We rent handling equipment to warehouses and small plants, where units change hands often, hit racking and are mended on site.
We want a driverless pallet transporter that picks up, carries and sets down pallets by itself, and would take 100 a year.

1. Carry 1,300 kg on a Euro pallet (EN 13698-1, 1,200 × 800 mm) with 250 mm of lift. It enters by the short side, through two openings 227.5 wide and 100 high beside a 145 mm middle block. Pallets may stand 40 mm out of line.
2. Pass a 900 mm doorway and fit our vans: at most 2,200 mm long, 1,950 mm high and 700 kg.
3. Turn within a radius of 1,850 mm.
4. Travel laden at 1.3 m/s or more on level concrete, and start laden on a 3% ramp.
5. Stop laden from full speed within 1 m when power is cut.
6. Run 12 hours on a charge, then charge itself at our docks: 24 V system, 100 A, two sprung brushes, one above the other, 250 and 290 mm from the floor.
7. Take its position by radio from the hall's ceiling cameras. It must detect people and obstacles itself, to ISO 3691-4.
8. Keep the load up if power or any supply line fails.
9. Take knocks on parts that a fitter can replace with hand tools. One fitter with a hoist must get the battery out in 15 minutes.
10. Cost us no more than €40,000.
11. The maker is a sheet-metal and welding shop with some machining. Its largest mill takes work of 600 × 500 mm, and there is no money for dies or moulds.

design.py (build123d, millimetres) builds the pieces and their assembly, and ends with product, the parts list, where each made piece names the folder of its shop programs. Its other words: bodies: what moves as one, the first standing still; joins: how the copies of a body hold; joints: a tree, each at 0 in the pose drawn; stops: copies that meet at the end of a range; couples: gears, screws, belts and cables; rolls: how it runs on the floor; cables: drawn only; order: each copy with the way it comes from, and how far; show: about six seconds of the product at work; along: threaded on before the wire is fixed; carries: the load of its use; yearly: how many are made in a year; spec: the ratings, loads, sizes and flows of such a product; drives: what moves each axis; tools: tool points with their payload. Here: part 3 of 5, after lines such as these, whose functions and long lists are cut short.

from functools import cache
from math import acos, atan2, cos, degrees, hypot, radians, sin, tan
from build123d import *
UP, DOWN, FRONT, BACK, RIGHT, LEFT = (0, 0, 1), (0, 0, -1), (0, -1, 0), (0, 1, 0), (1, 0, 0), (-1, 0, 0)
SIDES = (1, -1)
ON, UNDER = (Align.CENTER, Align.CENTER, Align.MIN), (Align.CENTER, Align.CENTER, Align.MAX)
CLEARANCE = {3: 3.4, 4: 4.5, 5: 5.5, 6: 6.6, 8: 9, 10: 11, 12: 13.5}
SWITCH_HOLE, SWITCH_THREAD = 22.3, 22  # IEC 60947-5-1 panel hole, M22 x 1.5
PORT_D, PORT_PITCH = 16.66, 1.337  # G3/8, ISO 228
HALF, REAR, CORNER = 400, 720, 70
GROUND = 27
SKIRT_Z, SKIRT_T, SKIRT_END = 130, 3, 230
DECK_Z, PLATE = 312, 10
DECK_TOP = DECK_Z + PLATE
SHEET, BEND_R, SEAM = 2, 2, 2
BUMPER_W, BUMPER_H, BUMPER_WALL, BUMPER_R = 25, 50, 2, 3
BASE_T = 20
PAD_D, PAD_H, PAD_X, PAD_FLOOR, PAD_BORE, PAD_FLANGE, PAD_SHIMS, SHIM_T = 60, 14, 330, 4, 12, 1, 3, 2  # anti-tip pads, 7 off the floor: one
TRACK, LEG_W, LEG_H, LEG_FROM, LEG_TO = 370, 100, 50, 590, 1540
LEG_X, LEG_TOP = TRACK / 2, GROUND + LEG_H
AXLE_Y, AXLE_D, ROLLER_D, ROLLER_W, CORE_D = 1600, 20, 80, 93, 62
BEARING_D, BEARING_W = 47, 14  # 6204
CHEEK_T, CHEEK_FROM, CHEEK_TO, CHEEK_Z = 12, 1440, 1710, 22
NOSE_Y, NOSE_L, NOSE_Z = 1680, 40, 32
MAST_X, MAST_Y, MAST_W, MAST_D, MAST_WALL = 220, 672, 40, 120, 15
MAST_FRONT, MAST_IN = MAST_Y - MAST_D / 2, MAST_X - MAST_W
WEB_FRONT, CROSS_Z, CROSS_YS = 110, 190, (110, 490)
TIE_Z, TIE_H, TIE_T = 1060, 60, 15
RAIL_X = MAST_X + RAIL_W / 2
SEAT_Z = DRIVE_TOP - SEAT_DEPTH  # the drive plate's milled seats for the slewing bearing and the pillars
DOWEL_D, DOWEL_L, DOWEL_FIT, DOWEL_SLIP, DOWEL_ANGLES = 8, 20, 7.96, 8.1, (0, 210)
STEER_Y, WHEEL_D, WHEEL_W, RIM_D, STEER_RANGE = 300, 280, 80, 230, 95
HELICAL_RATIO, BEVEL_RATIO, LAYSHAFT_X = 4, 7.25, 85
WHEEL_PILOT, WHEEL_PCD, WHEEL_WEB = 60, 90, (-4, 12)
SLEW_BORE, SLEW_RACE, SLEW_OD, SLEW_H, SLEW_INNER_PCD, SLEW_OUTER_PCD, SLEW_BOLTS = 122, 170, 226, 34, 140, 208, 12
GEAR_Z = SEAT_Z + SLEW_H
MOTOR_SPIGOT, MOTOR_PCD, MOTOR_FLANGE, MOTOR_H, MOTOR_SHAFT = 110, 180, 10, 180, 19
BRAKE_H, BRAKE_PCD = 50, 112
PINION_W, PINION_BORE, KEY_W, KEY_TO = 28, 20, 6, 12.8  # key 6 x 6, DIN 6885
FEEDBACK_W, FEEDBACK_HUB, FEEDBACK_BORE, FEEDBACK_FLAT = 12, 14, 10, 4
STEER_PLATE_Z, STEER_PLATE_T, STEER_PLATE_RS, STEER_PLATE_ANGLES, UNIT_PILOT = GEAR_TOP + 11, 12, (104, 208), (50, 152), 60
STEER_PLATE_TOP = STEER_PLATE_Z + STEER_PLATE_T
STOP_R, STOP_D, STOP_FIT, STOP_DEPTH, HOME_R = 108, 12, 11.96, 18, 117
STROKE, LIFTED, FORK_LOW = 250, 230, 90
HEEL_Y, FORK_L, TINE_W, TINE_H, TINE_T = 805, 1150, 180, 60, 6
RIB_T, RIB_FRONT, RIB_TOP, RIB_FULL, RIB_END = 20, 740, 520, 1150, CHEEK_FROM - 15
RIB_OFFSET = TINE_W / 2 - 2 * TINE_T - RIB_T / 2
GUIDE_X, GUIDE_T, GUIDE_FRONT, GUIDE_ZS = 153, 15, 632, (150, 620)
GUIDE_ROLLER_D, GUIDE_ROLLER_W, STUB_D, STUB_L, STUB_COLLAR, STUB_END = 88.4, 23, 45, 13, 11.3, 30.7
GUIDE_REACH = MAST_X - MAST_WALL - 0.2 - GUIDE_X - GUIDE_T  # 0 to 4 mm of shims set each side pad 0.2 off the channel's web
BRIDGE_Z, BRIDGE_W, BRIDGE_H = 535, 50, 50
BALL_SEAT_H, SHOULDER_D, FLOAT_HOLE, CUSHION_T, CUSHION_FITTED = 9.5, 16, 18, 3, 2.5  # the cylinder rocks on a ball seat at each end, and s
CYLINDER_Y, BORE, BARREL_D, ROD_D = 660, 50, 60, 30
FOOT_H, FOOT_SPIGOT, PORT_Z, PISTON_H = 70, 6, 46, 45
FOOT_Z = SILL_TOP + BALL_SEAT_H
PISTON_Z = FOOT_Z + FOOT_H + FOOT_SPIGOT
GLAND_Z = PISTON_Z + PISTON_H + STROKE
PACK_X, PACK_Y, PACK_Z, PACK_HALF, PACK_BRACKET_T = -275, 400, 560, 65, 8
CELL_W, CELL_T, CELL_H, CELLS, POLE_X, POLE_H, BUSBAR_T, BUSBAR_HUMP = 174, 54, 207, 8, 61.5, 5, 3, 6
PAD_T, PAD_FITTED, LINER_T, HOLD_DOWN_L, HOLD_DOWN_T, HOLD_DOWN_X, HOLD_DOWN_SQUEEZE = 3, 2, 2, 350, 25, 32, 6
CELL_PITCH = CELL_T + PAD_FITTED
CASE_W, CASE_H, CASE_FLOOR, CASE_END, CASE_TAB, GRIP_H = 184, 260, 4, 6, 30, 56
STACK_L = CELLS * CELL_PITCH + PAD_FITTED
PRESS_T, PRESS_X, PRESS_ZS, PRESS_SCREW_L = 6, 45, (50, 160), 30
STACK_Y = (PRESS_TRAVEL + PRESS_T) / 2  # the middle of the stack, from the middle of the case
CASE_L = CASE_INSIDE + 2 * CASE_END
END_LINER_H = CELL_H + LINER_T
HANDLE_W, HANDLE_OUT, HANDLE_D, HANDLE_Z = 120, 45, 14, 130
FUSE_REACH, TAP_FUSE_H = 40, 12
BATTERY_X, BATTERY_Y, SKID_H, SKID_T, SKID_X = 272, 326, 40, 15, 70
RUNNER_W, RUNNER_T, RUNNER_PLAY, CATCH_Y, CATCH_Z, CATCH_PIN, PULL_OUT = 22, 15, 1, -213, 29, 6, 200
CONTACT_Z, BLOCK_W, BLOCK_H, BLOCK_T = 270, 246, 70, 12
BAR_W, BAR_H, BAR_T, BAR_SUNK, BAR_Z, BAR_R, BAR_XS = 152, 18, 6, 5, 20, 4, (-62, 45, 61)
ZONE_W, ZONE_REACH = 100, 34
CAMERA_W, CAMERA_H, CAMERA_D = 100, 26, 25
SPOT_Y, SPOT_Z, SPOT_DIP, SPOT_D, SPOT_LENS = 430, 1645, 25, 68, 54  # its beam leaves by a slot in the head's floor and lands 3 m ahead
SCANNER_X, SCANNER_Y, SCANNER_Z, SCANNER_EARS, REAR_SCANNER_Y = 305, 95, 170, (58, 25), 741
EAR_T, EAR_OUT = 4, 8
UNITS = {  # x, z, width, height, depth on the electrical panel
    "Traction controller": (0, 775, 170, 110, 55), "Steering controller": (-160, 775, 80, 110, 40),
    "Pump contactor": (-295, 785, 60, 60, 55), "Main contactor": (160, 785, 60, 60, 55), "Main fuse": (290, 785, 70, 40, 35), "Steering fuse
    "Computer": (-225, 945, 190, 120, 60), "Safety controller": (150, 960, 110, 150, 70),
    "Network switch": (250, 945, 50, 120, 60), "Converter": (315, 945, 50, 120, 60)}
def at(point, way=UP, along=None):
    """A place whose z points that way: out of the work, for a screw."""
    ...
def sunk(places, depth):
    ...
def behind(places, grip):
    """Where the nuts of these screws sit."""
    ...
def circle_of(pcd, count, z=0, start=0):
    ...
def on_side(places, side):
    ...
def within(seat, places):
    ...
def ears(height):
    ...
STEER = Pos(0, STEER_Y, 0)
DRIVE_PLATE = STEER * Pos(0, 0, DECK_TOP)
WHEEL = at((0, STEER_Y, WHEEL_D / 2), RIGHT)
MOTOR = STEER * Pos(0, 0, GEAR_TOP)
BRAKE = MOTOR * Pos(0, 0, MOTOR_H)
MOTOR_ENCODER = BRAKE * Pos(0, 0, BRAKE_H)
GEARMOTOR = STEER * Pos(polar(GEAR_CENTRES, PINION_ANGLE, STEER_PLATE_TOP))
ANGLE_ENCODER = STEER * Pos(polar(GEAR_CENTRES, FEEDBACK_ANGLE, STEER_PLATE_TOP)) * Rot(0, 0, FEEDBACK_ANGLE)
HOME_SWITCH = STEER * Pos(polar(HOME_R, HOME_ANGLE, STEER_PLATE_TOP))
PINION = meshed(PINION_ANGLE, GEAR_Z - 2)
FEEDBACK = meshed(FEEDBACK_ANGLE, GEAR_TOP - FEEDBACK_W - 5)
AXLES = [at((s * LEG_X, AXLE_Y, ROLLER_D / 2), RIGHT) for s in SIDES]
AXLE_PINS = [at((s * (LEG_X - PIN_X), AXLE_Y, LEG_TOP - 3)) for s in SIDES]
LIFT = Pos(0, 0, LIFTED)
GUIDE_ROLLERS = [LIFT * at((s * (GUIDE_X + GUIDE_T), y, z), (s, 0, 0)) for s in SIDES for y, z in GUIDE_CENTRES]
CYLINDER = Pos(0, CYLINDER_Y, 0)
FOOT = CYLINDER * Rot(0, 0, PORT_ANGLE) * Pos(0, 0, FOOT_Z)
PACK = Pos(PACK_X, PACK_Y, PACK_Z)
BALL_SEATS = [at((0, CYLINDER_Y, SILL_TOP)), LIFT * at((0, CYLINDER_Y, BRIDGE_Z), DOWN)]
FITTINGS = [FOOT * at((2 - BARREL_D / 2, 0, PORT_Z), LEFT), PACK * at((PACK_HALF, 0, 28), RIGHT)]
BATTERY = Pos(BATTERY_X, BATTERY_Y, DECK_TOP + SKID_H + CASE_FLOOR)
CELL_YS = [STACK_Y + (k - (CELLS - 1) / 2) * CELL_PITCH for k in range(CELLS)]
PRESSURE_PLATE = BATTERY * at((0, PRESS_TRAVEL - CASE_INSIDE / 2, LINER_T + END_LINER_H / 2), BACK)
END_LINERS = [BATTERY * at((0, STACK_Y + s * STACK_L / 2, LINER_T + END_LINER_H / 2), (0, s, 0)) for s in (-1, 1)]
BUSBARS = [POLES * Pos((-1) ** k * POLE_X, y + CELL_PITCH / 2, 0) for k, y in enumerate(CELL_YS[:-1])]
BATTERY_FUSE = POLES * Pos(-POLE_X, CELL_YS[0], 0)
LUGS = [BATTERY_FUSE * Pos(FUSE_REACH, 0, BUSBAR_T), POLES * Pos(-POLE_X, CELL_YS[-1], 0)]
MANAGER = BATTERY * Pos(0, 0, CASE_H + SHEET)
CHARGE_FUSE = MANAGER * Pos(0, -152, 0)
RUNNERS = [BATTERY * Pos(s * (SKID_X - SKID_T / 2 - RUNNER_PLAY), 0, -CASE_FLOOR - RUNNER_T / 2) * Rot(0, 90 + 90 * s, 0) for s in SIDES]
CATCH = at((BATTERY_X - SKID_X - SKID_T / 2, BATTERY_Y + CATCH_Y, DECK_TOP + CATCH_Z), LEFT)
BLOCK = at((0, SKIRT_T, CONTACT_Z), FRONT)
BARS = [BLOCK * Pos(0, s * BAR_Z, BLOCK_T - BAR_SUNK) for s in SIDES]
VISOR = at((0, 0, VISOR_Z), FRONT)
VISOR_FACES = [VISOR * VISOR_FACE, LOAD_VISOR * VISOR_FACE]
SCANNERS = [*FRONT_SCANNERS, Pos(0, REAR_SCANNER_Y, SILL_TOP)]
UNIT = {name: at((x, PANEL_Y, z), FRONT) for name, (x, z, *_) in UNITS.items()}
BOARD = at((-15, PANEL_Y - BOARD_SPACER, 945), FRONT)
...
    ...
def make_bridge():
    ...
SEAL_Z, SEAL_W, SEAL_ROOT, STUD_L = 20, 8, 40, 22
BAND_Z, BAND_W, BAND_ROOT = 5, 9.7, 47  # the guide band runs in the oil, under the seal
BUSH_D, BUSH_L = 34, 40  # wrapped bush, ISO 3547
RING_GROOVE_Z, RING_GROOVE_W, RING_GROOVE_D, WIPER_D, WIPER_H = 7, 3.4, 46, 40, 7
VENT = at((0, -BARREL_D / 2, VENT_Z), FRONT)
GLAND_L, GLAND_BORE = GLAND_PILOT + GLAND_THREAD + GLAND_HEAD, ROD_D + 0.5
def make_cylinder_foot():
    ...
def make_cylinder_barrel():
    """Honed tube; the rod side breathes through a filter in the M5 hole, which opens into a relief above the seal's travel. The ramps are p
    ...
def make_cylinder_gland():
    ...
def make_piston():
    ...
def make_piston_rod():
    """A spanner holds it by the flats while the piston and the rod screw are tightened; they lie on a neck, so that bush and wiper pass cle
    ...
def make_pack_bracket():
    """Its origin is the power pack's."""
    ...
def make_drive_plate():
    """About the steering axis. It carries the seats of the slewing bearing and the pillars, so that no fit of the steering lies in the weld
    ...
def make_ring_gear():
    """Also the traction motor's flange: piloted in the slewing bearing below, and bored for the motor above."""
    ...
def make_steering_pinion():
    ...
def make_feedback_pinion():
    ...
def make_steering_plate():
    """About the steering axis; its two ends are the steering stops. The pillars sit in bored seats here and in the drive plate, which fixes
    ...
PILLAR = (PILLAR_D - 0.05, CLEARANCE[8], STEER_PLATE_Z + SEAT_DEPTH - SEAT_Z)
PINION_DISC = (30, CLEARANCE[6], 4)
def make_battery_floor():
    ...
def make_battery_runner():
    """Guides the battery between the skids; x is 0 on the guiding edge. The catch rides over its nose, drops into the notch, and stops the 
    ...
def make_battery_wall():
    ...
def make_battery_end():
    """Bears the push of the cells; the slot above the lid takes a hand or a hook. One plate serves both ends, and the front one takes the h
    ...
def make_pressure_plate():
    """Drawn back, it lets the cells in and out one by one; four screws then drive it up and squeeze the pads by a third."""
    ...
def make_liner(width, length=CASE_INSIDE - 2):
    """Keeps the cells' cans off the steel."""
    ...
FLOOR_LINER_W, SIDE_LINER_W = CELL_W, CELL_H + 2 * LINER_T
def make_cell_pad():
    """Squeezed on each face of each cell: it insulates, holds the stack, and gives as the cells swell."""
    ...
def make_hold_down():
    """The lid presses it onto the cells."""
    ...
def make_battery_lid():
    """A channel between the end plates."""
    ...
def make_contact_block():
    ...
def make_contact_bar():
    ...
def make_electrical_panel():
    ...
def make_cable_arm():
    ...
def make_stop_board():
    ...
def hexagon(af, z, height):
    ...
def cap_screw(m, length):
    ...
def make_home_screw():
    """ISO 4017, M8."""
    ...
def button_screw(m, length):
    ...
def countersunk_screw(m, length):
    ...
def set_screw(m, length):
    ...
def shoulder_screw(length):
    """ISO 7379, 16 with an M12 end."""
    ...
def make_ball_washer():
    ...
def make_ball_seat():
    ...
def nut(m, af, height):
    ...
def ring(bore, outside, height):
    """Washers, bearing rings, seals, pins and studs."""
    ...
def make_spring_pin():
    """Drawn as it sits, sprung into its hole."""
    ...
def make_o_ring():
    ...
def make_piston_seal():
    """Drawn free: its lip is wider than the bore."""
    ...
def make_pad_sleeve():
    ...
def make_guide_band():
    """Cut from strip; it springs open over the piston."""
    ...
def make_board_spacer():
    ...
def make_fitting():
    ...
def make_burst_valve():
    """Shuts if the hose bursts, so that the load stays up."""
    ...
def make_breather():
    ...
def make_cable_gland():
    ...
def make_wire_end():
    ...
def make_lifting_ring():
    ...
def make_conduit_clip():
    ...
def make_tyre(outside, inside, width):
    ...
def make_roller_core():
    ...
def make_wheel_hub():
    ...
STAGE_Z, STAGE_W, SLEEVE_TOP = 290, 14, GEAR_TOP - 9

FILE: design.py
WHEEL_BEARING_XS, LAYSHAFT_BEARING_ZS, INPUT_BEARING_Z = (38, 104), (212, 268), 312


def make_gearbox_case():
    """About the steering axis: the helical stage lies over the wheel, the bevel stage beside it."""
    axle = lambda x: [at((x, 0, WHEEL_D / 2), RIGHT)]
    with BuildPart() as part:
        with BuildSketch(Plane.XY.offset(STAGE_Z - 6)):
            with Locations((LAYSHAFT_X / 2, 0)):
                SlotCenterToCenter(LAYSHAFT_X, 156)
        extrude(amount=STAGE_W + 12)
        spin([(0, DECK_Z - 2), (154, DECK_Z - 2), (154, SEAT_Z), (SLEW_BORE - 0.05, SEAT_Z), (SLEW_BORE - 0.05, SEAT_Z + 8), (0, SEAT_Z + 8)])
        extrude(outline(mirrored([(74, WHEEL_D / 2), (42, 235), (58, STAGE_Z - 6)]), Plane.YZ.offset(50)), 80)
        rod(axle(50), 160, 82)
        rod(axle(30), 100, 20)
        drill(axle(104), 136, 47)
        drill(axle(123), 68, 93)
        drill([Pos(LAYSHAFT_X, 0, STAGE_Z)], 52, 95)
        drill([Pos(LAYSHAFT_X, 0, STAGE_Z + STAGE_W + 2)], 140, STAGE_W + 4)
        drill([Pos(0, 0, SEAT_Z + 8)], 55, SEAT_Z + 10 - STAGE_Z)
        drill(circle_of(SLEW_INNER_PCD, SLEW_BOLTS, SEAT_Z), 8, 14)
    return part.part


def make_input_pinion():
    with BuildPart() as part:
        spin([(0, STAGE_Z), (33.6, STAGE_Z), (33.6, INPUT_BEARING_Z - 0.1), (30, INPUT_BEARING_Z - 0.1), (30, INPUT_BEARING_Z + 13.1), (34, INPUT_BEARING_Z + 13.1), (34, SLEEVE_TOP), (MOTOR_SHAFT, SLEEVE_TOP), (MOTOR_SHAFT, SLEEVE_TOP - 36), (0, SLEEVE_TOP - 36)])
        brick((0, 12.3), (-KEY_W / 2, KEY_W / 2), (SLEEVE_TOP - 36, SLEEVE_TOP), Mode.SUBTRACT)
    return part.part


def make_layshaft():
    with BuildPart() as part:
        spin([(0, 188), (15, 188), (18, 206), (25, 210), (25, STAGE_Z), (135.6, STAGE_Z), (135.6, STAGE_Z + STAGE_W), (0, STAGE_Z + STAGE_W)])
    return part.part


def make_wheel_shaft():
    """Wheel flange, shaft and crown wheel."""
    a, b = WHEEL_WEB
    with BuildPart() as part:
        spin([(0, a), (WHEEL_PILOT - 2, a), (WHEEL_PILOT - 0.05, a + 1), (WHEEL_PILOT - 0.05, b), (116, b), (116, 28), (40, 28), (40, 60), (130, 60), (130, 75.5), (96, 76.8), (90, 70), (40, 70), (40, 122), (0, 122)])
        drill(circle_of(WHEEL_PCD, 5, 28), 12, 28 - b)
    return part.part


def make_slewing_inner():
    with BuildPart() as part:
        spin([(SLEW_BORE, 0), (SLEW_RACE, 0), (SLEW_RACE, 12), (SLEW_RACE + 10, 17), (SLEW_RACE, 22), (SLEW_RACE, SLEW_H), (SLEW_BORE, SLEW_H)])
        drill(circle_of(SLEW_INNER_PCD, SLEW_BOLTS, SLEW_H), CLEARANCE[8], SLEW_H)
    return part.part


def make_slewing_outer():
    race, height = SLEW_RACE + 0.2, SLEW_H - 3
    bolts = circle_of(SLEW_OUTER_PCD, SLEW_BOLTS, height, 15)
    with BuildPart() as part:
        spin([(race, 0), (SLEW_OD - 1.05, 0), (SLEW_OD - 0.05, 0.5), (SLEW_OD - 0.05, height), (race, height), (race, 22), (race + 10, 17), (race, 12)])
        drill(bolts, CLEARANCE[8], height)
        drill(bolts, 14, 9)
    return part.part


def make_traction_stator():
    """Finned frame with its windings, end shields and terminal box."""
    with BuildPart() as part:
        spin([(0, -3), (MOTOR_SPIGOT - 0.04, -3), (MOTOR_SPIGOT - 0.04, 0), (200, 0), (200, MOTOR_FLANGE), (136, MOTOR_FLANGE), (136, MOTOR_H), (0, MOTOR_H)])
        with Locations((0, 0, 30)), PolarLocations(70, 20):
            Box(10, 4, MOTOR_H - 50, align=ON)
        brick((-40, 40), (-104, -50), (95, 165))
        rod([Pos(x, -86, 165) for x in (-24, 0, 24)], 16, 10)
        spin([(0, -3), (21, -3), (21, 4), (47, 4), (47, 18), (116, 18), (116, 24), (81, 40), (81, 140), (116, 156), (116, 162), (47, 162), (47, 176), (21, 176), (21, MOTOR_H), (0, MOTOR_H)], Mode.SUBTRACT)
        drill(MOTOR_SEATS, CLEARANCE[8], MOTOR_FLANGE)
        drill(sunk(BRAKE_SEATS, BRAKE_H - MOTOR_H), 6, 13)
    return part.part


def make_traction_rotor():
    with BuildPart() as part:
        spin([(0, -43), (MOTOR_SHAFT - 0.02, -43), (MOTOR_SHAFT - 0.02, -3), (20, -3), (20, 18), (26, 18), (26, 38), (80, 38), (80, 142), (26, 142), (26, 162), (20, 162), (20, MOTOR_H), (15, MOTOR_H), (15, MOTOR_H + BRAKE_H + 10), (0, MOTOR_H + BRAKE_H + 10)])
        brick((0, 12), (0.01 - KEY_W / 2, KEY_W / 2 - 0.01), (-41, -11))
        brick((0, 9.5), (-2.49, 2.49), (MOTOR_H + 2, MOTOR_H + 20))  # key 5 x 5 for the brake
    return part.part


BRAKE_SWITCH = Rot(0, 0, 150) * Pos(72, 0, 26)


def make_brake():
    """Its springs return the hand release as soon as it is let go, and a switch reports whether the armature is on the disc."""
    with BuildPart() as part:
        spin([(100, 0), (127, 0), (127, BRAKE_H), (30, BRAKE_H), (30, 10.3), (100, 10.3)])
        rod([at((-58, 0, 32), LEFT)], 12, 16)
        brick((58, 84), (-10, 10), (14, 24))  # hand release
        rod([Pos(77, 0, 24)], 10, 50)
        rod([Pos(77, 0, 74)], 18, 32)
        extrude(oblong((-12, 7), (-11, 11), Plane(BRAKE_SWITCH), 2), -22)  # armature switch
        rod([BRAKE_SWITCH], 8, 8)
        drill(BRAKE_SEATS, CLEARANCE[6], BRAKE_H)
        drill(sunk(MOTOR_ENCODER_SEATS, 3 - BRAKE_H), 4, 10)
    return part.part


def make_brake_disc():
    with BuildPart() as part:
        spin([(15, 0.3), (96, 0.3), (96, 10), (27, 10), (27, 22), (15, 22)])
        brick((0, 9.8), (-2.5, 2.5), (0, 22), Mode.SUBTRACT)
    return part.part


def make_motor_encoder():
    with BuildPart() as part:
        spin([(17, 0), (82, 0), (82, 3), (58, 3), (58, 38), (14, 38), (14, 50), (0, 50), (0, 11), (17, 11)])
        drill(MOTOR_ENCODER_SEATS, CLEARANCE[4], 3)
    return part.part


def make_steering_reducer():
    with BuildPart() as part:
        extrude(oblong((-41, 41), (-41, 41), r=5), 10)
        spin([(0, -3), (UNIT_PILOT - 0.04, -3), (UNIT_PILOT - 0.04, 0), (78, 0), (78, 88), (0, 88)])
        extrude(oblong((-31, 31), (-31, 31), Plane.XY.offset(88), 5), 22)
        spin([(0, -3), (25.1, -3), (25.1, 20), (60.4, 20), (60.4, 50.2), (0, 50.2)], Mode.SUBTRACT)
        drill(GEARMOTOR_SEATS, CLEARANCE[6], 10)
    return part.part


def make_steering_motor():
    with BuildPart() as part:
        extrude(oblong((-30, 30), (-30, 30), Plane.XY.offset(110), 7), 105)
        rod([Pos(0, 0, 215)], 56, 22)
        rod([Pos(s * 14, 0, 237) for s in SIDES], 16, 12)
    return part.part


def make_steering_shaft():
    """Planet carrier and keyed output; its origin is the pinion's."""
    face = STEER_PLATE_TOP - PINION.position.Z
    with BuildPart() as part:
        spin([(0, 0.5), (PINION_BORE - 0.02, 0.5), (PINION_BORE - 0.02, PINION_W), (25, PINION_W), (25, face + 20.2), (60, face + 20.2), (60, face + 50), (0, face + 50)])
        brick((0, KEY_TO - 0.3), (0.01 - KEY_W / 2, KEY_W / 2 - 0.01), (3, PINION_W - 2))
        drill([at((0, 0, 0.5), DOWN)], 6, 16)
    return part.part


def make_angle_encoder():
    with BuildPart() as part:
        extrude(oblong((-32, 32), (-32, 32), r=4), 5)
        spin([(0, -3), (UNIT_PILOT - 0.04, -3), (UNIT_PILOT - 0.04, 0), (58, 0), (58, 55), (0, 55)])
        rod([Pos(s * 14, 0, 55) for s in SIDES], 14, 12)
        spin([(0, -3), (10.1, -3), (10.1, 20), (40.4, 20), (40.4, 22.4), (0, 22.4)], Mode.SUBTRACT)
        drill(ANGLE_ENCODER_SEATS, CLEARANCE[4], 5)
    return part.part


def make_angle_encoder_shaft():
    face = STEER_PLATE_TOP - FEEDBACK.position.Z
    with BuildPart() as part:
        spin([(0, 2), (FEEDBACK_BORE - 0.02, 2), (FEEDBACK_BORE - 0.02, face + 20.2), (40, face + 20.2), (40, face + 22.2), (0, face + 22.2)])
        brick((FEEDBACK_FLAT, FEEDBACK_BORE), (-5, 5), (FEEDBACK_W + 3, FEEDBACK_W + FEEDBACK_HUB - 3), Mode.SUBTRACT)  # flat for the set screw
    return part.part


def make_barrel_sensor(m, ahead):
    """A threaded sensor with its lock nut and plug."""
    with BuildPart() as part:
        spin([(0, -ahead), (m, -ahead), (m, 28), (11, 28), (11, 42), (0, 42)])
        hexagon(m + 5, 0, 4)
    return part.part


def make_roller_stub():
    with BuildPart() as part:
        spin([(0, -STUB_L), (STUB_D - 2, -STUB_L), (STUB_D - 0.05, 1 - STUB_L), (STUB_D - 0.05, 0), (59, 0), (59, STUB_COLLAR), (50, STUB_COLLAR), (50, STUB_END), (24, STUB_END), (24, STUB_END - 12), (0, STUB_END - 12)])
    return part.part


def make_side_pad():
    """Keeps the roller on its stub, and runs on the channel's web."""
    with BuildPart() as part:
        spin([(0, STUB_END - 8), (24, STUB_END - 8), (24, STUB_END + SHIM_T), (59, STUB_END + SHIM_T), (59, GUIDE_REACH - 2), (40, GUIDE_REACH), (0, GUIDE_REACH)])
    return part.part


def make_guide_roller():
    inner, outer = STUB_COLLAR + 0.2, STUB_COLLAR + 0.2 + GUIDE_ROLLER_W
    with BuildPart() as part:
        spin([(50.1, inner), (GUIDE_ROLLER_D - 3, inner), (GUIDE_ROLLER_D, inner + 1.5), (GUIDE_ROLLER_D, outer - 2), (GUIDE_ROLLER_D - 4, outer), (60, outer), (60, outer - 4), (50.1, outer - 4)])
    return part.part


# ---------------------------------------------------------------- power pack and electrics

VALVE = at((25, -PACK_HALF, 28), FRONT)


def make_pump_block():
    """Valve block with the gear pump under it."""
    with BuildPart() as part:
        Box(2 * PACK_HALF, 2 * PACK_HALF, 56, align=ON)
        rod([Pos(0, 0, -70)], 70, 70)
        rod([Pos(0, 0, -195)], 16, 125)
        rod([at((-30, -PACK_HALF, 28), FRONT)], 22, 26)  # relief valve
        drill(sunk(PACK_SEATS, PACK_BRACKET_T), 10, 20)
        drill([at((PACK_HALF, 0, 28), RIGHT)], PORT_D, 13)
        drill([VALVE], 20, 24)
        drill(sunk(PACK_BOLTS, 8), 6, 13)
    return part.part


def make_oil_tank():
    with BuildPart() as part:
        extrude(oblong((-62, 62), (-62, 62), r=8), -8)
        spin([(0, 0), (122, 0), (122, -205), (100, -220), (0, -220)])
        spin([(0, 0), (116, 0), (116, -203), (98, -217), (0, -217)], Mode.SUBTRACT)
        drill(PACK_BOLTS[2:], CLEARANCE[6], 8)
        rod([at((0, -60, -35), FRONT)], 30, 24)  # filler
    return part.part


def make_pump_motor():
    with BuildPart() as part:
        extrude(oblong((-62, 62), (-62, 62), Plane.XY.offset(56), 8), 8)
        spin([(0, 56), (114, 56), (114, 205), (118, 205), (118, 228), (100, 236), (0, 236)])
        drill(PACK_BOLTS[:2], CLEARANCE[6], 8)
        rod([Pos(s * 25, 0, 236) for s in SIDES], 16, 14)
    return part.part


def make_lowering_valve():
    with BuildPart() as part:
        spin([(0, -20), (20, -20), (20, 8), (38, 8), (38, 58), (20, 58), (20, 66), (0, 66)])
        hexagon(24, 0, 8)
        rod([at((0, 12, 32), BACK)], 18, 24)
    return part.part

def make_cell():
    with BuildPart() as part:
        extrude(oblong((-CELL_W / 2, CELL_W / 2), (-CELL_T / 2, CELL_T / 2), r=4), CELL_H)
        rod([Pos(s * POLE_X, 0, CELL_H) for s in SIDES], 18, POLE_H)
        drill([Pos(s * POLE_X, 0, CELL_H + POLE_H) for s in SIDES], 6, 10)
    return part.part


def make_cable_lug(m):
    with BuildPart() as part:
        rod([Pos()], 17, BUSBAR_T)
        brick((0, 20), (-7, 7), (0, BUSBAR_T))
        rod([at((14, 0, 6), RIGHT)], 13, 12)
        drill([Pos(0, 0, BUSBAR_T)], CLEARANCE[m], BUSBAR_T)
    return part.part


def make_busbar():
    """Laminated: its hump gives as the cells swell."""
    with BuildPart() as part:
        extrude(strip(mirrored([(CELL_PITCH / 2 + 11, 0), (14, 0), (7, BUSBAR_HUMP)])[::-1], BUSBAR_T, 2, Plane.YZ), 12, both=True)
        drill([Pos(0, s * CELL_PITCH / 2, BUSBAR_T) for s in SIDES], CLEARANCE[6], BUSBAR_T)
    return part.part


def make_battery_fuse():
    """Its tab is screwed to the plus pole, and its foot stands on the cell."""
    with BuildPart() as part:
        extrude(oblong((-10, 14), (-10, 10), r=3), BUSBAR_T)
        brick((12, FUSE_REACH + 11), (-11, 11), (-POLE_H, BUSBAR_T))
        brick((12, FUSE_REACH - 11), (-11, 11), (BUSBAR_T, 14))
        drill([Pos(0, 0, BUSBAR_T)], CLEARANCE[6], BUSBAR_T)
        drill([Pos(FUSE_REACH, 0, BUSBAR_T)], 6, 7.5)
    return part.part


HANDLE_ENDS = [at((s * HANDLE_W / 2, 0, 0), DOWN) for s in SIDES]


def make_battery_handle():
    x, z = HANDLE_W / 2, HANDLE_OUT - HANDLE_D / 2
    with BuildPart() as part:
        with BuildLine(Plane.XZ) as bow:
            FilletPolyline((x, 0), (x, z), (-x, z), (-x, 0), radius=18)
        with BuildSketch(Plane((x, 0, 0))):
            Circle(HANDLE_D / 2)
        sweep(path=bow.line)
        drill(HANDLE_ENDS, 6, 12)
    return part.part


def make_battery_catch():
    with BuildPart() as part:
        spin([(CATCH_PIN + 0.1, -SKID_T), (12, -SKID_T), (12, 20), (CATCH_PIN + 0.1, 20)])
        hexagon(14, 0, 5)
        drill([Pos(0, 0, 5)], CATCH_PIN + 0.1, 5)
    return part.part


def make_catch_pin():
    """Sprung, with the knob that draws it back."""
    tip = -SKID_T - CATCH_PIN
    with BuildPart() as part:
        spin([(0, tip), (CATCH_PIN - 1, tip), (CATCH_PIN, tip + 0.5), (CATCH_PIN, 20), (14, 20), (14, 28), (25, 34), (25, 38), (0, 40)])
    return part.part


PLUG_H = 10
PLUGS = {  # keyed sockets and studs on each unit's face
    "Traction controller": [(x, -35) for x in (-64, -32, 0, 32, 64)] + [(x, 35) for x in (-48, -16, 16, 48, -74)],
    "Steering controller": [(x, y) for y in (-38, 0, 38) for x in (-20, 20)] + [(0, 19)],
    "Pump contactor": [(-16, -12), (16, -12), (0, 16)], "Main contactor": [(-16, -12), (16, -12), (0, 16)], "Main fuse": [(-20, 0), (20, 0), (0, 0)],
    "Computer": [(x, -42) for x in (-75, -45, -15, 15, 45, 75)],
    "Safety controller": [(x, y) for y in (-60, -30, 0, 30, 60) for x in (-39, -13, 13, 39)],
    "Network switch": [(x, y) for x in (-12, 12) for y in (-42, -14, 14, 42)], "Converter": [(0, y) for y in (-42, -14, 14, 42)],
    "Battery manager": [(-45, -80), (-45, 80), (38, 70), (0, 60), (38, -70), (0, -60), (-45, 0), (38, 15), (38, -35), (-38, -35)],
    "Steering fuse": [(-9, 0), (9, 0)], "Charge fuse": [(18, 0), (-18, 0)], "Radio": [(x, 0) for x in (-39, -13, 13, 39)], "Terminal block": [(x, 0) for x in (-50, -30, -10, 10, 30, 50)]}


def unit_case(width, height, depth, m=4):
    """A case with two mounting ears."""
    extrude(oblong((-width / 2, width / 2), (-height / 2, height / 2), r=4), depth)
    extrude(oblong((-10, 10), (-height / 2 - 2 * EAR_OUT, height / 2 + 2 * EAR_OUT), r=4), EAR_T)
    drill(ears(height), CLEARANCE[m], EAR_T)


def make_unit(name, size=None, m=4):
    width, height, depth = size or UNITS[name][2:]
    with BuildPart() as part:
        unit_case(width, height, depth, m)
        rod([Pos(x, y, depth) for x, y in PLUGS[name]], 16, PLUG_H)
        if name in ("Computer", "Traction controller"):  # cooling fins
            with Locations((0, 22 if name == "Computer" else 0, depth)), GridLocations(12, 0, int(width / 12) - 1, 1):
                Box(3, 60 if name == "Computer" else 36, 8, align=ON)
    return part.part


def make_draw_wire_encoder():
    with BuildPart() as part:
        unit_case(56, 60, 56, 5)
        rod([at((-28, 0, CYLINDER_Y - MAST_FRONT - TIE_T), LEFT)], 12, 10)
        rod([at((-28, 20, 14), LEFT)], 12, 10)
    return part.part


SCANNER_PLUGS = [at((58, -53, z), (1, -1, 0)) for z in (17, 37)]  # safety outputs and supply, Ethernet


def make_scanner():
    with BuildPart() as part:
        Cylinder(50, 50, align=ON)
        extrude(oblong((-50, 50), (-45, 0), r=4), 50)
        extrude(oblong((-SCANNER_EARS[0] - 8, SCANNER_EARS[0] + 8), (-SCANNER_EARS[1] - 9, 9 - SCANNER_EARS[1]), r=4), 6)
        brick((-60, 60), (-60, -45), (0, 50), Mode.SUBTRACT)
        rod(sunk(SCANNER_PLUGS, 24), 14, 24)
        rod([Pos(0, 25, -8)], 10, 8)
        drill(SCANNER_SEATS, CLEARANCE[5], 6)
    return part.part


def make_scanner_window():
    with BuildPart() as part:
        spin([(0, 50), (72, 50), (82, 76), (86, 76), (86, 80), (80, 83), (0, 83)])
    return part.part


def make_blue_spot():
    with BuildPart() as part:
        rod([Pos()], SPOT_D, 55)
        extrude(oblong((-10, 10), (-51, 51), r=4), EAR_T)
        rod([Pos(0, 0, -5)], SPOT_LENS, 5)
        rod([Pos(0, 0, 55)], 14, PLUG_H)
        drill(ears(SPOT_D + 2), CLEARANCE[4], EAR_T)
    return part.part


# ---------------------------------------------------------------- controls, lamps, pallet

def make_camera():
    with BuildPart() as part:
        with BuildSketch(Plane.XY.offset(SHEET)):
            SlotOverall(CAMERA_W, CAMERA_H)
        extrude(amount=-CAMERA_D - SHEET)
        drill([Pos(x, 0, SHEET) for x in (-34, -12, 30)], 12, 1)
        rod([Pos(0, 0, -CAMERA_D - 12)], 12, 12)
        drill(behind(CAMERA_SEATS, 0), 3, 6)
    return part.part


def panel_barrel():
    """Threaded neck and contact block behind the panel."""
    spin([(0, -40), (18, -40), (18, -14), (SWITCH_THREAD, -14), (SWITCH_THREAD, 0), (0, 0)])


def make_selector_switch():
    with BuildPart() as part:
        panel_barrel()
        spin([(0, 0), (30, 0), (30, 7), (26, 9), (24, 18), (0, 18)])
        extrude(oblong((-4, 4), (-13, 20), Plane.XY.offset(9), 3), 17)
    return part.part


def make_switch_body(height):
    """With the holder for its legend."""
    with BuildPart() as part:
        panel_barrel()
        spin([(0, 0), (30, 0), (30, 7), (26, 9), (24, height), (0, height)])
        extrude(oblong((-15, 15), (0, 33), r=2), 1.5)
        extrude(oblong((-13, 13), (17, 31), Plane.XY.offset(1.5), 1), -0.6, mode=Mode.SUBTRACT)
    return part.part


def make_key():
    with BuildPart() as part:
        brick((-4, 4), (-1, 1), (18, 28))
        rod([at((0, 1, 37), FRONT)], 22, 2)
        drill([at((0, -1, 42), FRONT)], 5, 2)
    return part.part


def make_button_cap():
    with BuildPart() as part:
        spin([(0, 10), (23, 10), (23, 13), (20, 14.5), (0, 15)])
    return part.part


def make_panel_round(d, height, edge):
    """Socket, aerial and beacon."""
    with BuildPart() as part:
        panel_barrel()
        rod([Pos()], d, height)
        fillet(part.edges().group_by(Axis.Z)[-1], edge)
    return part.part


def make_reset_button():
    """A small cap in a wide, flat collar."""
    with BuildPart() as part:
        add(make_panel_round(50, 6, 3))
        spin([(0, 6), (18, 6), (16, 10), (0, 11)])
    return part.part


def make_sounder():
    """A bezel round a sunken face with a window in it."""
    with BuildPart() as part:
        add(make_panel_round(58, 5, 2))
        drill([Pos(0, 0, 5)], 46, 1.5)
        extrude(oblong((-14, 14), (-8, 8), Plane.XY.offset(3.5), 2), -1, mode=Mode.SUBTRACT)
    return part.part


def make_stop_collar():
    with BuildPart() as part:
        panel_barrel()
        rod([Pos()], 35, 8)
    return part.part


def make_stop_knob():
    with BuildPart() as part:
        spin([(0, 8), (33, 8), (34, 30), (38, 40), (35, 43), (0, 44)])
    return part.part


def make_amber_base():
    with BuildPart() as part:
        extrude(oblong((-70, 70), (-22, 22), r=10), 7)
        rod([Pos(0, 0, -14)], 12, 14)
        drill(behind(AMBER_SEATS, 0), 4, 6)
    return part.part


def make_amber_lens():
    with BuildPart() as part:
        extrude(oblong((-62, 62), (-16, 16), Plane.XY.offset(7), 8), 6)
        fillet(part.edges().group_by(Axis.Z)[-1], 4)
    return part.part


def make_zone_lamp():
    with BuildPart() as part:
        extrude(oblong((-40, 26), (-17, 17), Plane.YZ, 5), ZONE_W / 2, both=True)
        rod([at((0, 26, 0), BACK)], 10, 6)
        drill([at((s * ZONE_W / 2, 0, 0), (s, 0, 0)) for s in SIDES], 5, 11)
    return part.part


def make_zone_lens():
    with BuildPart() as part:
        extrude(oblong((4 - ZONE_W / 2, ZONE_W / 2 - 4), (-12, 12), across(-40), 8), 5)
    return part.part


def make_status_lamp():
    with BuildPart() as part:
        spin([(0, -12), (8, -12), (8, 0), (10, 0), (10, 1.5), (6, 3), (0, 3.5)])
    return part.part


def make_pallet():
    """Euro pallet, EN 13698-1; its origin is the underside of its deck, at the fork heel."""
    with BuildPart() as part:
        for x, width in ((-327.5, 145), (-163.75, 100), (0, 145), (163.75, 100), (327.5, 145)):
            brick((x - width / 2, x + width / 2), (0, 1200), (22, 44))
        for x, width in ((-350, 100), (0, 145), (350, 100)):
            brick((x - width / 2, x + width / 2), (0, 1200), (-100, -78))
            for y in (0, 527.5, 1055):
                brick((x - width / 2, x + width / 2), (y, y + 145), (-78, 0))
                brick((-400, 400), (y, y + 145), (0, 22))
        chamfer([e for e in part.edges().filter_by(Axis.Z) if abs(e.center().X) > 399 and abs(e.center().Y - 600) > 599], 17)
    return part.part


# ---------------------------------------------------------------- assembly

def lengthwise(x):
    """Seats a plate whose x is the vehicle's y and whose y is the vehicle's z."""
    return Location(Plane.YZ.offset(x))


def flat(groups):
    return [p for places in groups.values() for p in places]


BREATHER = CYLINDER * Pos(0, 0, FOOT_Z + FOOT_H) * VENT
ROLLER_BEARINGS = [p * Pos(0, 0, z) for p in AXLES for z in (-ROLLER_W / 2, ROLLER_W / 2 - BEARING_W)]
LID_SCREWS, HANDLE_SCREWS = within(BATTERY, LID_SEATS), within(BATTERY, HANDLE_SEATS)
PIVOT_SCREWS = [p * q for p in ZONE_BRACKETS for q in ZONE_PIVOTS]
CAMERA_SCREWS = [p * q for p in VISOR_FACES for q in behind(CAMERA_SEATS, EAR_T)]
SLEEVES = behind(on_side(BUMPER_SCREWS, 1) + on_side(BUMPER_SCREWS, -1), BUMPER_WALL)

if __name__ == "__main__":
    leg, wheel_cheek, leg_nose, web, cross_web = make_leg(), make_wheel_cheek(), make_leg_nose(), make_web(), make_cross_web()
    side_rail, cover_rail, base_lug, door_lug, skid = make_side_rail(), make_cover_rail(), make_base_lug(), make_door_lug(), make_battery_skid()
    tine, rib, guide_cheek, stub, guide_roller, side_pad = make_tine(), make_rib(), make_guide_cheek(), make_roller_stub(), make_guide_roller(), make_side_pad()
    load_tyre, core, axle, pad = make_tyre(ROLLER_D, CORE_D, ROLLER_W), make_roller_core(), make_load_axle(), make_anti_tip_pad()
    inner_spacer, outer_spacer, pillar = make_spacer(SPACER_D, AXLE_D + 0.5, INNER_SPACER), make_spacer(SPACER_D, AXLE_D + 0.5, OUTER_SPACER), make_spacer(*PILLAR)
    bumper_corner, bumper_rear, rear_panel, door_tab = make_bumper_tube(1), make_bumper_tube(3), make_rear_panel(), make_door_tab()
    cell, busbar, battery_wall, lug, bar = make_cell(), make_busbar(), make_battery_wall(), make_cable_lug(6), make_contact_bar()
    post, charge_lug, shim, ball_seat, ball_washer = make_spacer(*POST), make_cable_lug(5), make_pad_shim(), make_ball_seat(), make_ball_washer()
    runner, battery_end, side_liner, camera_hood, bezel, camera = make_battery_runner(), make_battery_end(), make_liner(SIDE_LINER_W), make_camera_hood(), make_camera_bezel(), make_camera()
    scanner, window, hanger, spacer, gland = make_scanner(), make_scanner_window(), make_scanner_hanger(), make_board_spacer(), make_cable_gland()
    key_switch, key, collar, knob, status_lamp = make_switch_body(18), make_key(), make_stop_collar(), make_stop_knob(), make_status_lamp()
    amber_base, amber_lens, lamp_bracket, zone_lamp, zone_lens = make_amber_base(), make_amber_lens(), make_lamp_bracket(), make_zone_lamp(), make_zone_lens()
    lifting_ring, clip, sleeve, cell_pad, hold_down = make_lifting_ring(), make_conduit_clip(), make_spacer(*SLEEVE), make_cell_pad(), make_hold_down()
    assembly = Compound(children=[
        Location() * make_deck(),  # Deck-1
        *[Pos(s * LEG_X, LEG_FROM, GROUND) * leg for s in SIDES],  # Leg
        *[p * Pos(0, 0, z) * wheel_cheek for p in AXLES for z in (LEG_W / 2, -LEG_W / 2 - CHEEK_T)],  # Wheel cheek
        *[Pos(s * LEG_X, NOSE_Y, NOSE_Z) * leg_nose for s in SIDES],  # Leg nose
        Pos(MAST_X, MAST_Y, LEG_TOP) * make_upright(1),  # Upright right-1
        Pos(-MAST_X, MAST_Y, LEG_TOP) * make_upright(-1),  # Upright left-1
        *[lengthwise(x) * web for x in (MAST_X - PLATE, -MAST_X)],  # Web
        *[at((0, y + PLATE, DECK_Z), FRONT) * cross_web for y in CROSS_YS],  # Cross web
        Location() * make_sill(),  # Sill-1
        Location() * make_mast_tie(),  # Mast tie-1
        Location() * make_front_rail(),  # Front rail-1
        *[lengthwise(x) * side_rail for x in (HALF - SKIRT_T - PLATE, SKIRT_T - HALF)],  # Side rail
        *[at((s * RAIL_X, y, 0), FRONT) * cover_rail for s in SIDES for y in (MAST_FRONT + PLATE, REAR - SHEET)],  # Cover rail
        *[p * base_lug for p in sunk(BASE_SCREWS, BASE_T)],  # Base lug
        *[p * door_lug for p in sunk(DOOR_SCREWS[:2], SHEET)],  # Door lug
        *[at((BATTERY_X + s * SKID_X - SKID_T / 2, BATTERY_Y, DECK_TOP), RIGHT) * skid for s in SIDES],  # Battery skid
        *[p * load_tyre for p in AXLES],  # Load tyre
        *[p * core for p in AXLES],  # Roller core
        *[p * ring(29.2, BEARING_D, BEARING_W) for p in ROLLER_BEARINGS],  # Roller bearing outer
        *[p * ring(AXLE_D, 28.64, BEARING_W) for p in ROLLER_BEARINGS],  # Roller bearing inner
        *[p * inner_spacer for p in sunk(AXLES, INNER_SPACER / 2)],  # Inner spacer
        *[p * Pos(0, 0, z) * outer_spacer for p in AXLES for z in (-ROLLER_W / 2 - OUTER_SPACER, ROLLER_W / 2)],  # Outer spacer
        *[p * Rot(0, turn, 0) * axle for p, turn in zip(AXLES, (0, 180))],  # Load axle
        *[p * make_spring_pin() for p in AXLE_PINS],  # Axle pin
        Location() * make_base_frame(),  # Base frame-1
        *[p * countersunk_screw(10, 30) for p in BASE_SCREWS],  # Base screw
        *[p * shim for p in SHIMS],  # Pad shim
        *[p * pad for p in PADS],  # Anti-tip pad
        *[p * make_pad_sleeve() for p in PADS],  # Pad sleeve
        *[p * button_screw(8, 25) for p in PAD_SCREWS],  # Pad screw
        bumper_run(0)[2] * make_bumper_tube(0),  # Bumper front right-1
        bumper_run(0, -1)[2] * make_bumper_tube(0, -1),  # Bumper front left-1
        *[bumper_run(1, s)[2] * bumper_corner for s in SIDES],  # Bumper corner
        bumper_run(2)[2] * make_bumper_tube(2),  # Bumper side right-1
        bumper_run(2, -1)[2] * make_bumper_tube(2, -1),  # Bumper side left-1
        bumper_run(3)[2] * bumper_rear,  # Bumper rear-1
        bumper_run(3, -1)[2] * Rot(0, 180, 0) * bumper_rear,  # Bumper rear-2
        *[p * sleeve for p in SLEEVES],  # Bumper sleeve
        *[p * button_screw(6, 35) for p in BUMPER_SCREWS],  # Bumper screw
        DRIVE_PLATE * make_drive_plate(),  # Drive plate-1
        *[p * ring(0, DOWEL_D, DOWEL_L) for p in sunk(DOWELS, DOWEL_L)],  # Dowel
        *[p * cap_screw(8, 20) for p in DRIVE_SCREWS],  # Drive plate screw
        STEER * Pos(0, 0, SEAT_Z) * make_slewing_outer(),  # Slewing outer ring-1
        STEER * Pos(0, 0, SEAT_Z) * make_slewing_inner(),  # Slewing inner ring-1
        *[p * cap_screw(8, 30) for p in SLEW_SCREWS],  # Slewing screw
        STEER * make_gearbox_case(),  # Gearbox case-1
        STEER * make_input_pinion(),  # Input pinion-1
        STEER * Pos(0, 0, INPUT_BEARING_Z) * ring(30.04, 55, 13),  # Input bearing-1
        STEER * Pos(LAYSHAFT_X, 0, 0) * make_layshaft(),  # Layshaft-1
        *[STEER * Pos(LAYSHAFT_X, 0, z) * ring(25.04, 52, 15) for z in LAYSHAFT_BEARING_ZS],  # Layshaft bearing
        WHEEL * make_wheel_shaft(),  # Wheel shaft-1
        *[WHEEL * Pos(0, 0, x) * ring(40.04, 68, 19) for x in WHEEL_BEARING_XS],  # Wheel bearing
        WHEEL * Pos(0, 0, WHEEL_BEARING_XS[0] - 7) * ring(38, 68, 7),  # Wheel seal-1
        WHEEL * make_wheel_hub(),  # Wheel hub-1
        WHEEL * make_tyre(WHEEL_D, RIM_D, WHEEL_W),  # Drive tyre-1
        *[p * cap_screw(12, 30) for p in WHEEL_SCREWS],  # Wheel screw
        STEER * Pos(0, 0, GEAR_Z) * make_ring_gear(),  # Ring gear-1
        *[p * cap_screw(8, 60) for p in RING_SCREWS],  # Ring screw
        *[STEER * Pos(0, 0, GEAR_Z - STOP_DEPTH) * p * ring(0, STOP_D, 40) for p in STOP_SEATS],  # Stop pin
        STEER * Pos(0, 0, GEAR_Z) * HOME_MARK * make_home_screw(),  # Home screw-1
        MOTOR * make_traction_stator(),  # Traction stator-1
        MOTOR * make_traction_rotor(),  # Traction rotor-1
        *[MOTOR * Pos(0, 0, z) * ring(20.04, 47, 14) for z in (4, MOTOR_H - 18)],  # Rotor bearing
        *[p * cap_screw(8, 25) for p in within(MOTOR, MOTOR_SEATS)],  # Motor screw
        BRAKE * make_brake(),  # Brake-1
        BRAKE * make_brake_disc(),  # Brake disc-1
        *[p * cap_screw(6, 60) for p in within(BRAKE, BRAKE_SEATS)],  # Brake screw
        MOTOR_ENCODER * make_motor_encoder(),  # Motor encoder-1
        *[p * cap_screw(4, 10) for p in within(MOTOR_ENCODER, MOTOR_ENCODER_SEATS)],  # Motor encoder screw
        *[p * pillar for p in PILLARS],  # Pillar
        STEER * Pos(0, 0, STEER_PLATE_Z) * make_steering_plate(),  # Steering plate-1
        *[p * cap_screw(8, 90) for p in PILLAR_SCREWS],  # Pillar screw
        GEARMOTOR * make_steering_reducer(),  # Steering reducer-1
        GEARMOTOR * make_steering_motor(),  # Steering motor-1
        PINION * make_steering_shaft(),  # Steering shaft-1
        PINION * make_steering_pinion(),  # Steering pinion-1
        PINION_WASHER * make_spacer(*PINION_DISC),  # Pinion disc-1
        PINION_WASHER * Pos(0, 0, PINION_DISC[2]) * cap_screw(6, 16),  # Pinion screw-1
        *[p * cap_screw(6, 20) for p in within(GEARMOTOR, GEARMOTOR_SEATS)],  # Gearmotor screw
        ANGLE_ENCODER * make_angle_encoder(),  # Angle encoder-1
        FEEDBACK * make_angle_encoder_shaft(),  # Angle encoder shaft-1
        FEEDBACK * make_feedback_pinion(),  # Feedback pinion-1
        FEEDBACK * FEEDBACK_SCREW * set_screw(5, 10),  # Feedback screw-1
        *[p * cap_screw(4, 16) for p in within(ANGLE_ENCODER, ANGLE_ENCODER_SEATS)],  # Angle encoder screw
        HOME_SWITCH * make_barrel_sensor(12, HOME_REACH),  # Home switch-1
        FOOT * make_cylinder_foot(),  # Cylinder foot-1
        CYLINDER * Pos(0, 0, FOOT_Z + FOOT_H) * make_cylinder_barrel(),  # Cylinder barrel-1
        BREATHER * make_breather(),  # Breather-1
        CYLINDER * Pos(0, 0, GLAND_Z) * make_cylinder_gland(),  # Cylinder gland-1
        CYLINDER * Pos(0, 0, GLAND_Z + 1) * ring(ROD_D + 0.06, BUSH_D + 0.06, BUSH_L),  # Rod bush-1
        CYLINDER * Pos(0, 0, GLAND_Z + RING_GROOVE_Z + RING_GROOVE_W / 2) * make_o_ring(),  # Gland O-ring-1
        CYLINDER * Pos(0, 0, GLAND_Z + GLAND_L - WIPER_H) * ring(ROD_D - 0.6, WIPER_D + 0.2, WIPER_H),  # Rod wiper-1
        LIFT * CYLINDER * Pos(0, 0, PISTON_Z) * make_piston(),  # Piston-1
        LIFT * CYLINDER * Pos(0, 0, PISTON_Z + SEAL_Z + 0.5) * make_piston_seal(),  # Piston seal-1
        LIFT * CYLINDER * Pos(0, 0, PISTON_Z + BAND_Z + 0.1) * make_guide_band(),  # Guide band-1
        LIFT * CYLINDER * Pos(0, 0, PISTON_Z + PISTON_H) * make_piston_rod(),  # Piston rod-1
        *[p * ball_seat for p in BALL_SEATS],  # Ball seat
        *[p * ball_washer for p in BALL_SEATS],  # Ball washer
        *[p * ring(17, 30, CUSHION_T) for p in CUSHIONS],  # Cushion
        *[p * ring(17, 30, 3) for p in CUSHION_WASHERS],  # Cushion washer
        FOOT_SCREW * shoulder_screw(35),  # Foot screw-1
        ROD_SCREW * shoulder_screw(65),  # Rod screw-1
        FITTINGS[0] * make_burst_valve(),  # Burst valve-1
        FITTINGS[1] * make_fitting(),  # Hose fitting-1
        LIFT * make_carriage_plate(),  # Carriage plate-1
        *[LIFT * Pos(s * LEG_X, HEEL_Y, FORK_LOW) * tine for s in SIDES],  # Tine
        *[LIFT * lengthwise(s * LEG_X + k * RIB_OFFSET - RIB_T / 2) * rib for s in SIDES for k in SIDES],  # Rib
        *[LIFT * lengthwise(x) * guide_cheek for x in (GUIDE_X, -GUIDE_X - GUIDE_T)],  # Guide cheek
        LIFT * CYLINDER * Pos(0, 0, BRIDGE_Z) * make_bridge(),  # Bridge-1
        *[p * stub for p in GUIDE_ROLLERS],  # Roller stub
        *[p * guide_roller for p in GUIDE_ROLLERS],  # Guide roller
        *[p * ring(24, 59, SHIM_T) for p in sunk(GUIDE_ROLLERS, -STUB_END)],  # Roller shim
        *[p * side_pad for p in GUIDE_ROLLERS],  # Side pad
        PALLET_SENSOR * make_barrel_sensor(18, 11),  # Pallet sensor-1
        DRAW_WIRE * make_draw_wire_encoder(),  # Height encoder-1
        *[p * cap_screw(5, 12) for p in within(DRAW_WIRE, ears(60))],  # Height encoder screw

        WIRE_END * make_wire_end(),  # Wire end-1
        PACK * make_pack_bracket(),  # Pack bracket-1
        PACK * make_pump_block(),  # Pump block-1
        PACK * make_oil_tank(),  # Oil tank-1
        PACK * make_pump_motor(),  # Pump motor-1
        PACK * VALVE * make_lowering_valve(),  # Lowering valve-1
        *[p * cap_screw(6, 20) for p in within(PACK, PACK_BOLTS)],  # Pack bolt
        *[p * cap_screw(10, 25) for p in within(PACK, PACK_SEATS)],  # Pack screw
        *[p * cap_screw(8, 20) for p in PACK_FOOT_SCREWS],  # Pack foot screw
        Location() * make_bulkhead(),  # Bulkhead-1
        *[p * button_screw(6, 12) for p in BULKHEAD_SCREWS],  # Bulkhead screw
        Location() * make_electrical_panel(),  # Electrical panel-1
        *[p * cap_screw(6, 20) for p in PANEL_SCREWS],  # Panel screw
        UNIT["Traction controller"] * make_unit("Traction controller"),  # Traction controller-1
        UNIT["Steering controller"] * make_unit("Steering controller"),  # Steering controller-1
        UNIT["Pump contactor"] * make_unit("Pump contactor"),  # Pump contactor-1
        UNIT["Main contactor"] * make_unit("Main contactor"),  # Main contactor-1
        UNIT["Main fuse"] * make_unit("Main fuse"),  # Main fuse-1
        UNIT["Steering fuse"] * make_unit("Steering fuse"),  # Steering fuse-1
        UNIT["Computer"] * make_unit("Computer"),  # Computer-1
        UNIT["Safety controller"] * make_unit("Safety controller"),  # Safety controller-1
        UNIT["Network switch"] * make_unit("Network switch"),  # Network switch-1
        UNIT["Converter"] * make_unit("Converter"),  # Converter-1
        *[p * cap_screw(4, 10) for p in UNIT_SCREWS],  # Unit screw
        Location() * make_cable_arm(),  # Cable arm-1
        *[p * cap_screw(5, 10) for p in ARM_SCREWS],  # Arm screw
        *[p * gland for p in GLANDS + [CARRIAGE_GLAND]],  # Cable gland
        *[p * spacer for p in BOARD_SPACERS],  # Board spacer
        BOARD * make_stop_board(),  # Stop board-1
        *[p * cap_screw(3, 6) for p in BOARD_SCREWS],  # Board screw
        *[p * hanger for p in HANGERS],  # Scanner hanger
        *[p * cap_screw(5, 16) for p in HANGER_SCREWS],  # Hanger screw
        *[p * scanner for p in SCANNERS],  # Scanner
        *[p * window for p in SCANNERS],  # Scanner window
        *[p * cap_screw(5, 12) for p in SCANNER_SCREWS],  # Scanner screw
        BATTERY * make_battery_floor(),  # Battery floor-1
        *[p * runner for p in RUNNERS],  # Battery runner
        *[BATTERY * Rot(0, 0, turn) * battery_wall for turn in (0, 180)],  # Battery wall
        *[BATTERY * Rot(0, 0, turn) * battery_end for turn in (0, 180)],  # Battery end
        BATTERY * at((0, -CASE_L / 2, HANDLE_Z), FRONT, UP) * make_battery_handle(),  # Battery handle-1
        *[p * countersunk_screw(6, 16) for p in HANDLE_SCREWS],  # Handle screw
        BATTERY * Rot(0, 0, 90) * make_liner(FLOOR_LINER_W),  # Floor liner-1
        *[BATTERY * at((s * (CASE_W / 2 - SHEET), 0, SIDE_LINER_W / 2), (-s, 0, 0)) * side_liner for s in SIDES],  # Side liner
        *[p * make_liner(END_LINER_H, CELL_W) for p in END_LINERS],  # End liner
        PRESSURE_PLATE * make_pressure_plate(),  # Pressure plate-1
        *[p * set_screw(6, PRESS_SCREW_L) for p in PRESS_SCREWS],  # Pressure screw
        *[p * nut(6, 10, 5.2) for p in PRESS_NUTS],  # Pressure nut
        *[BATTERY * Pos(0, y, LINER_T) * cell for y in CELL_YS],  # Cell
        *[p * busbar for p in BUSBARS],  # Busbar
        *[p * ring(0, 4, TAP_FUSE_H) for p in sunk(BUSBARS, -BUSBAR_HUMP - BUSBAR_T)],  # Tap fuse
        BATTERY_FUSE * make_battery_fuse(),  # Battery fuse-1
        *[p * lug for p in LUGS],  # Cable lug
        *[p * cap_screw(6, 10) for p in CELL_SCREWS],  # Cell screw
        *[BATTERY * at((0, STACK_Y + k * CELL_PITCH - STACK_L / 2, LINER_T + CELL_H / 2), BACK) * cell_pad for k in range(CELLS + 1)],  # Cell pad
        *[BATTERY * at((s * HOLD_DOWN_X, STACK_Y, CASE_H), RIGHT) * hold_down for s in SIDES],  # Hold-down
        BATTERY * make_battery_lid(),  # Battery lid-1
        *[p * button_screw(5, 8) for p in LID_SCREWS],  # Lid screw
        MANAGER * make_unit("Battery manager", MANAGER_SIZE, 5),  # Battery manager-1
        CHARGE_FUSE * make_unit("Charge fuse", CHARGE_FUSE_SIZE, 5),  # Charge fuse-1
        *[p * cap_screw(5, 10) for p in LID_EARS],  # Manager screw
        *[p * cap_screw(8, 16) for p in BATTERY_SCREWS],  # Battery screw
        CATCH * make_battery_catch(),  # Battery catch-1
        CATCH * make_catch_pin(),  # Catch pin-1
        BLOCK * make_contact_block(),  # Contact block-1
        *[p * bar for p in BARS],  # Contact bar
        *[p * countersunk_screw(5, 25) for p in BAR_SCREWS],  # Bar screw
        *[p * post for p in behind(POST_SCREWS, BAR_T)],  # Contact post
        *[p * charge_lug for p in CHARGE_LUGS],  # Charging lug
        *[p * countersunk_screw(5, 40) for p in POST_SCREWS],  # Post screw
        *[p * nut(5, 8, 4.7) for p in behind(BAR_SCREWS, BLOCK_T - BAR_SUNK + BAR_T) + sunk(CHARGE_LUGS, -BUSBAR_T)],  # Bar nut
        *[p * countersunk_screw(5, 20) for p in within(BLOCK, BLOCK_SEATS)],  # Block screw
        Location() * make_skirt(1),  # Skirt right-1
        Location() * make_skirt(-1),  # Skirt left-1
        *[p * button_screw(6, 12) for p in SKIRT_SCREWS],  # Skirt screw
        SEAM_WASHER * ring(8.4, 16, 1.6),  # Seam washer-1
        SEAM_WASHER * Pos(0, 0, 1.6) * button_screw(8, 16),  # Seam screw-1
        *[p * status_lamp for p in STATUS_LAMPS],  # Status lamp
        *[p * nut(8, 13, 4) for p in behind(STATUS_LAMPS, SKIRT_T)],  # Status lamp nut
        Location() * make_hood(),  # Hood-1
        *[p * cap_screw(6, 16) for p in HOOD_SCREWS],  # Hood screw
        at((0, REAR - SHEET / 2, 0), FRONT) * rear_panel,  # Rear panel-1
        at((0, REAR - SHEET / 2, 0), BACK, LEFT) * rear_panel,  # Rear panel-2
        *[p * button_screw(6, 10) for p in REAR_RAIL_SCREWS + REAR_HOOD_SCREWS],  # Rear screw
        Location() * make_console(),  # Console-1
        *[p * door_tab for p in sunk(DOOR_SCREWS[2:], SHEET)],  # Door tab
        *[p * cap_screw(6, 12) for p in CONSOLE_SCREWS],  # Console screw
        Location() * make_door(),  # Door-1
        *[p * button_screw(6, 12) for p in DOOR_SCREWS],  # Door screw
        VISOR * camera_hood,  # Camera hood-1
        *[p * bezel for p in VISOR_FACES],  # Camera bezel
        VISOR_FACES[0] * camera,  # Front camera-1
        *[p * cap_screw(3, 8) for p in CAMERA_SCREWS],  # Camera screw
        CONTROLS[0] * make_selector_switch(),  # Selector switch-1
        *[p * key_switch for p in CONTROLS[1::2]],  # Key switch
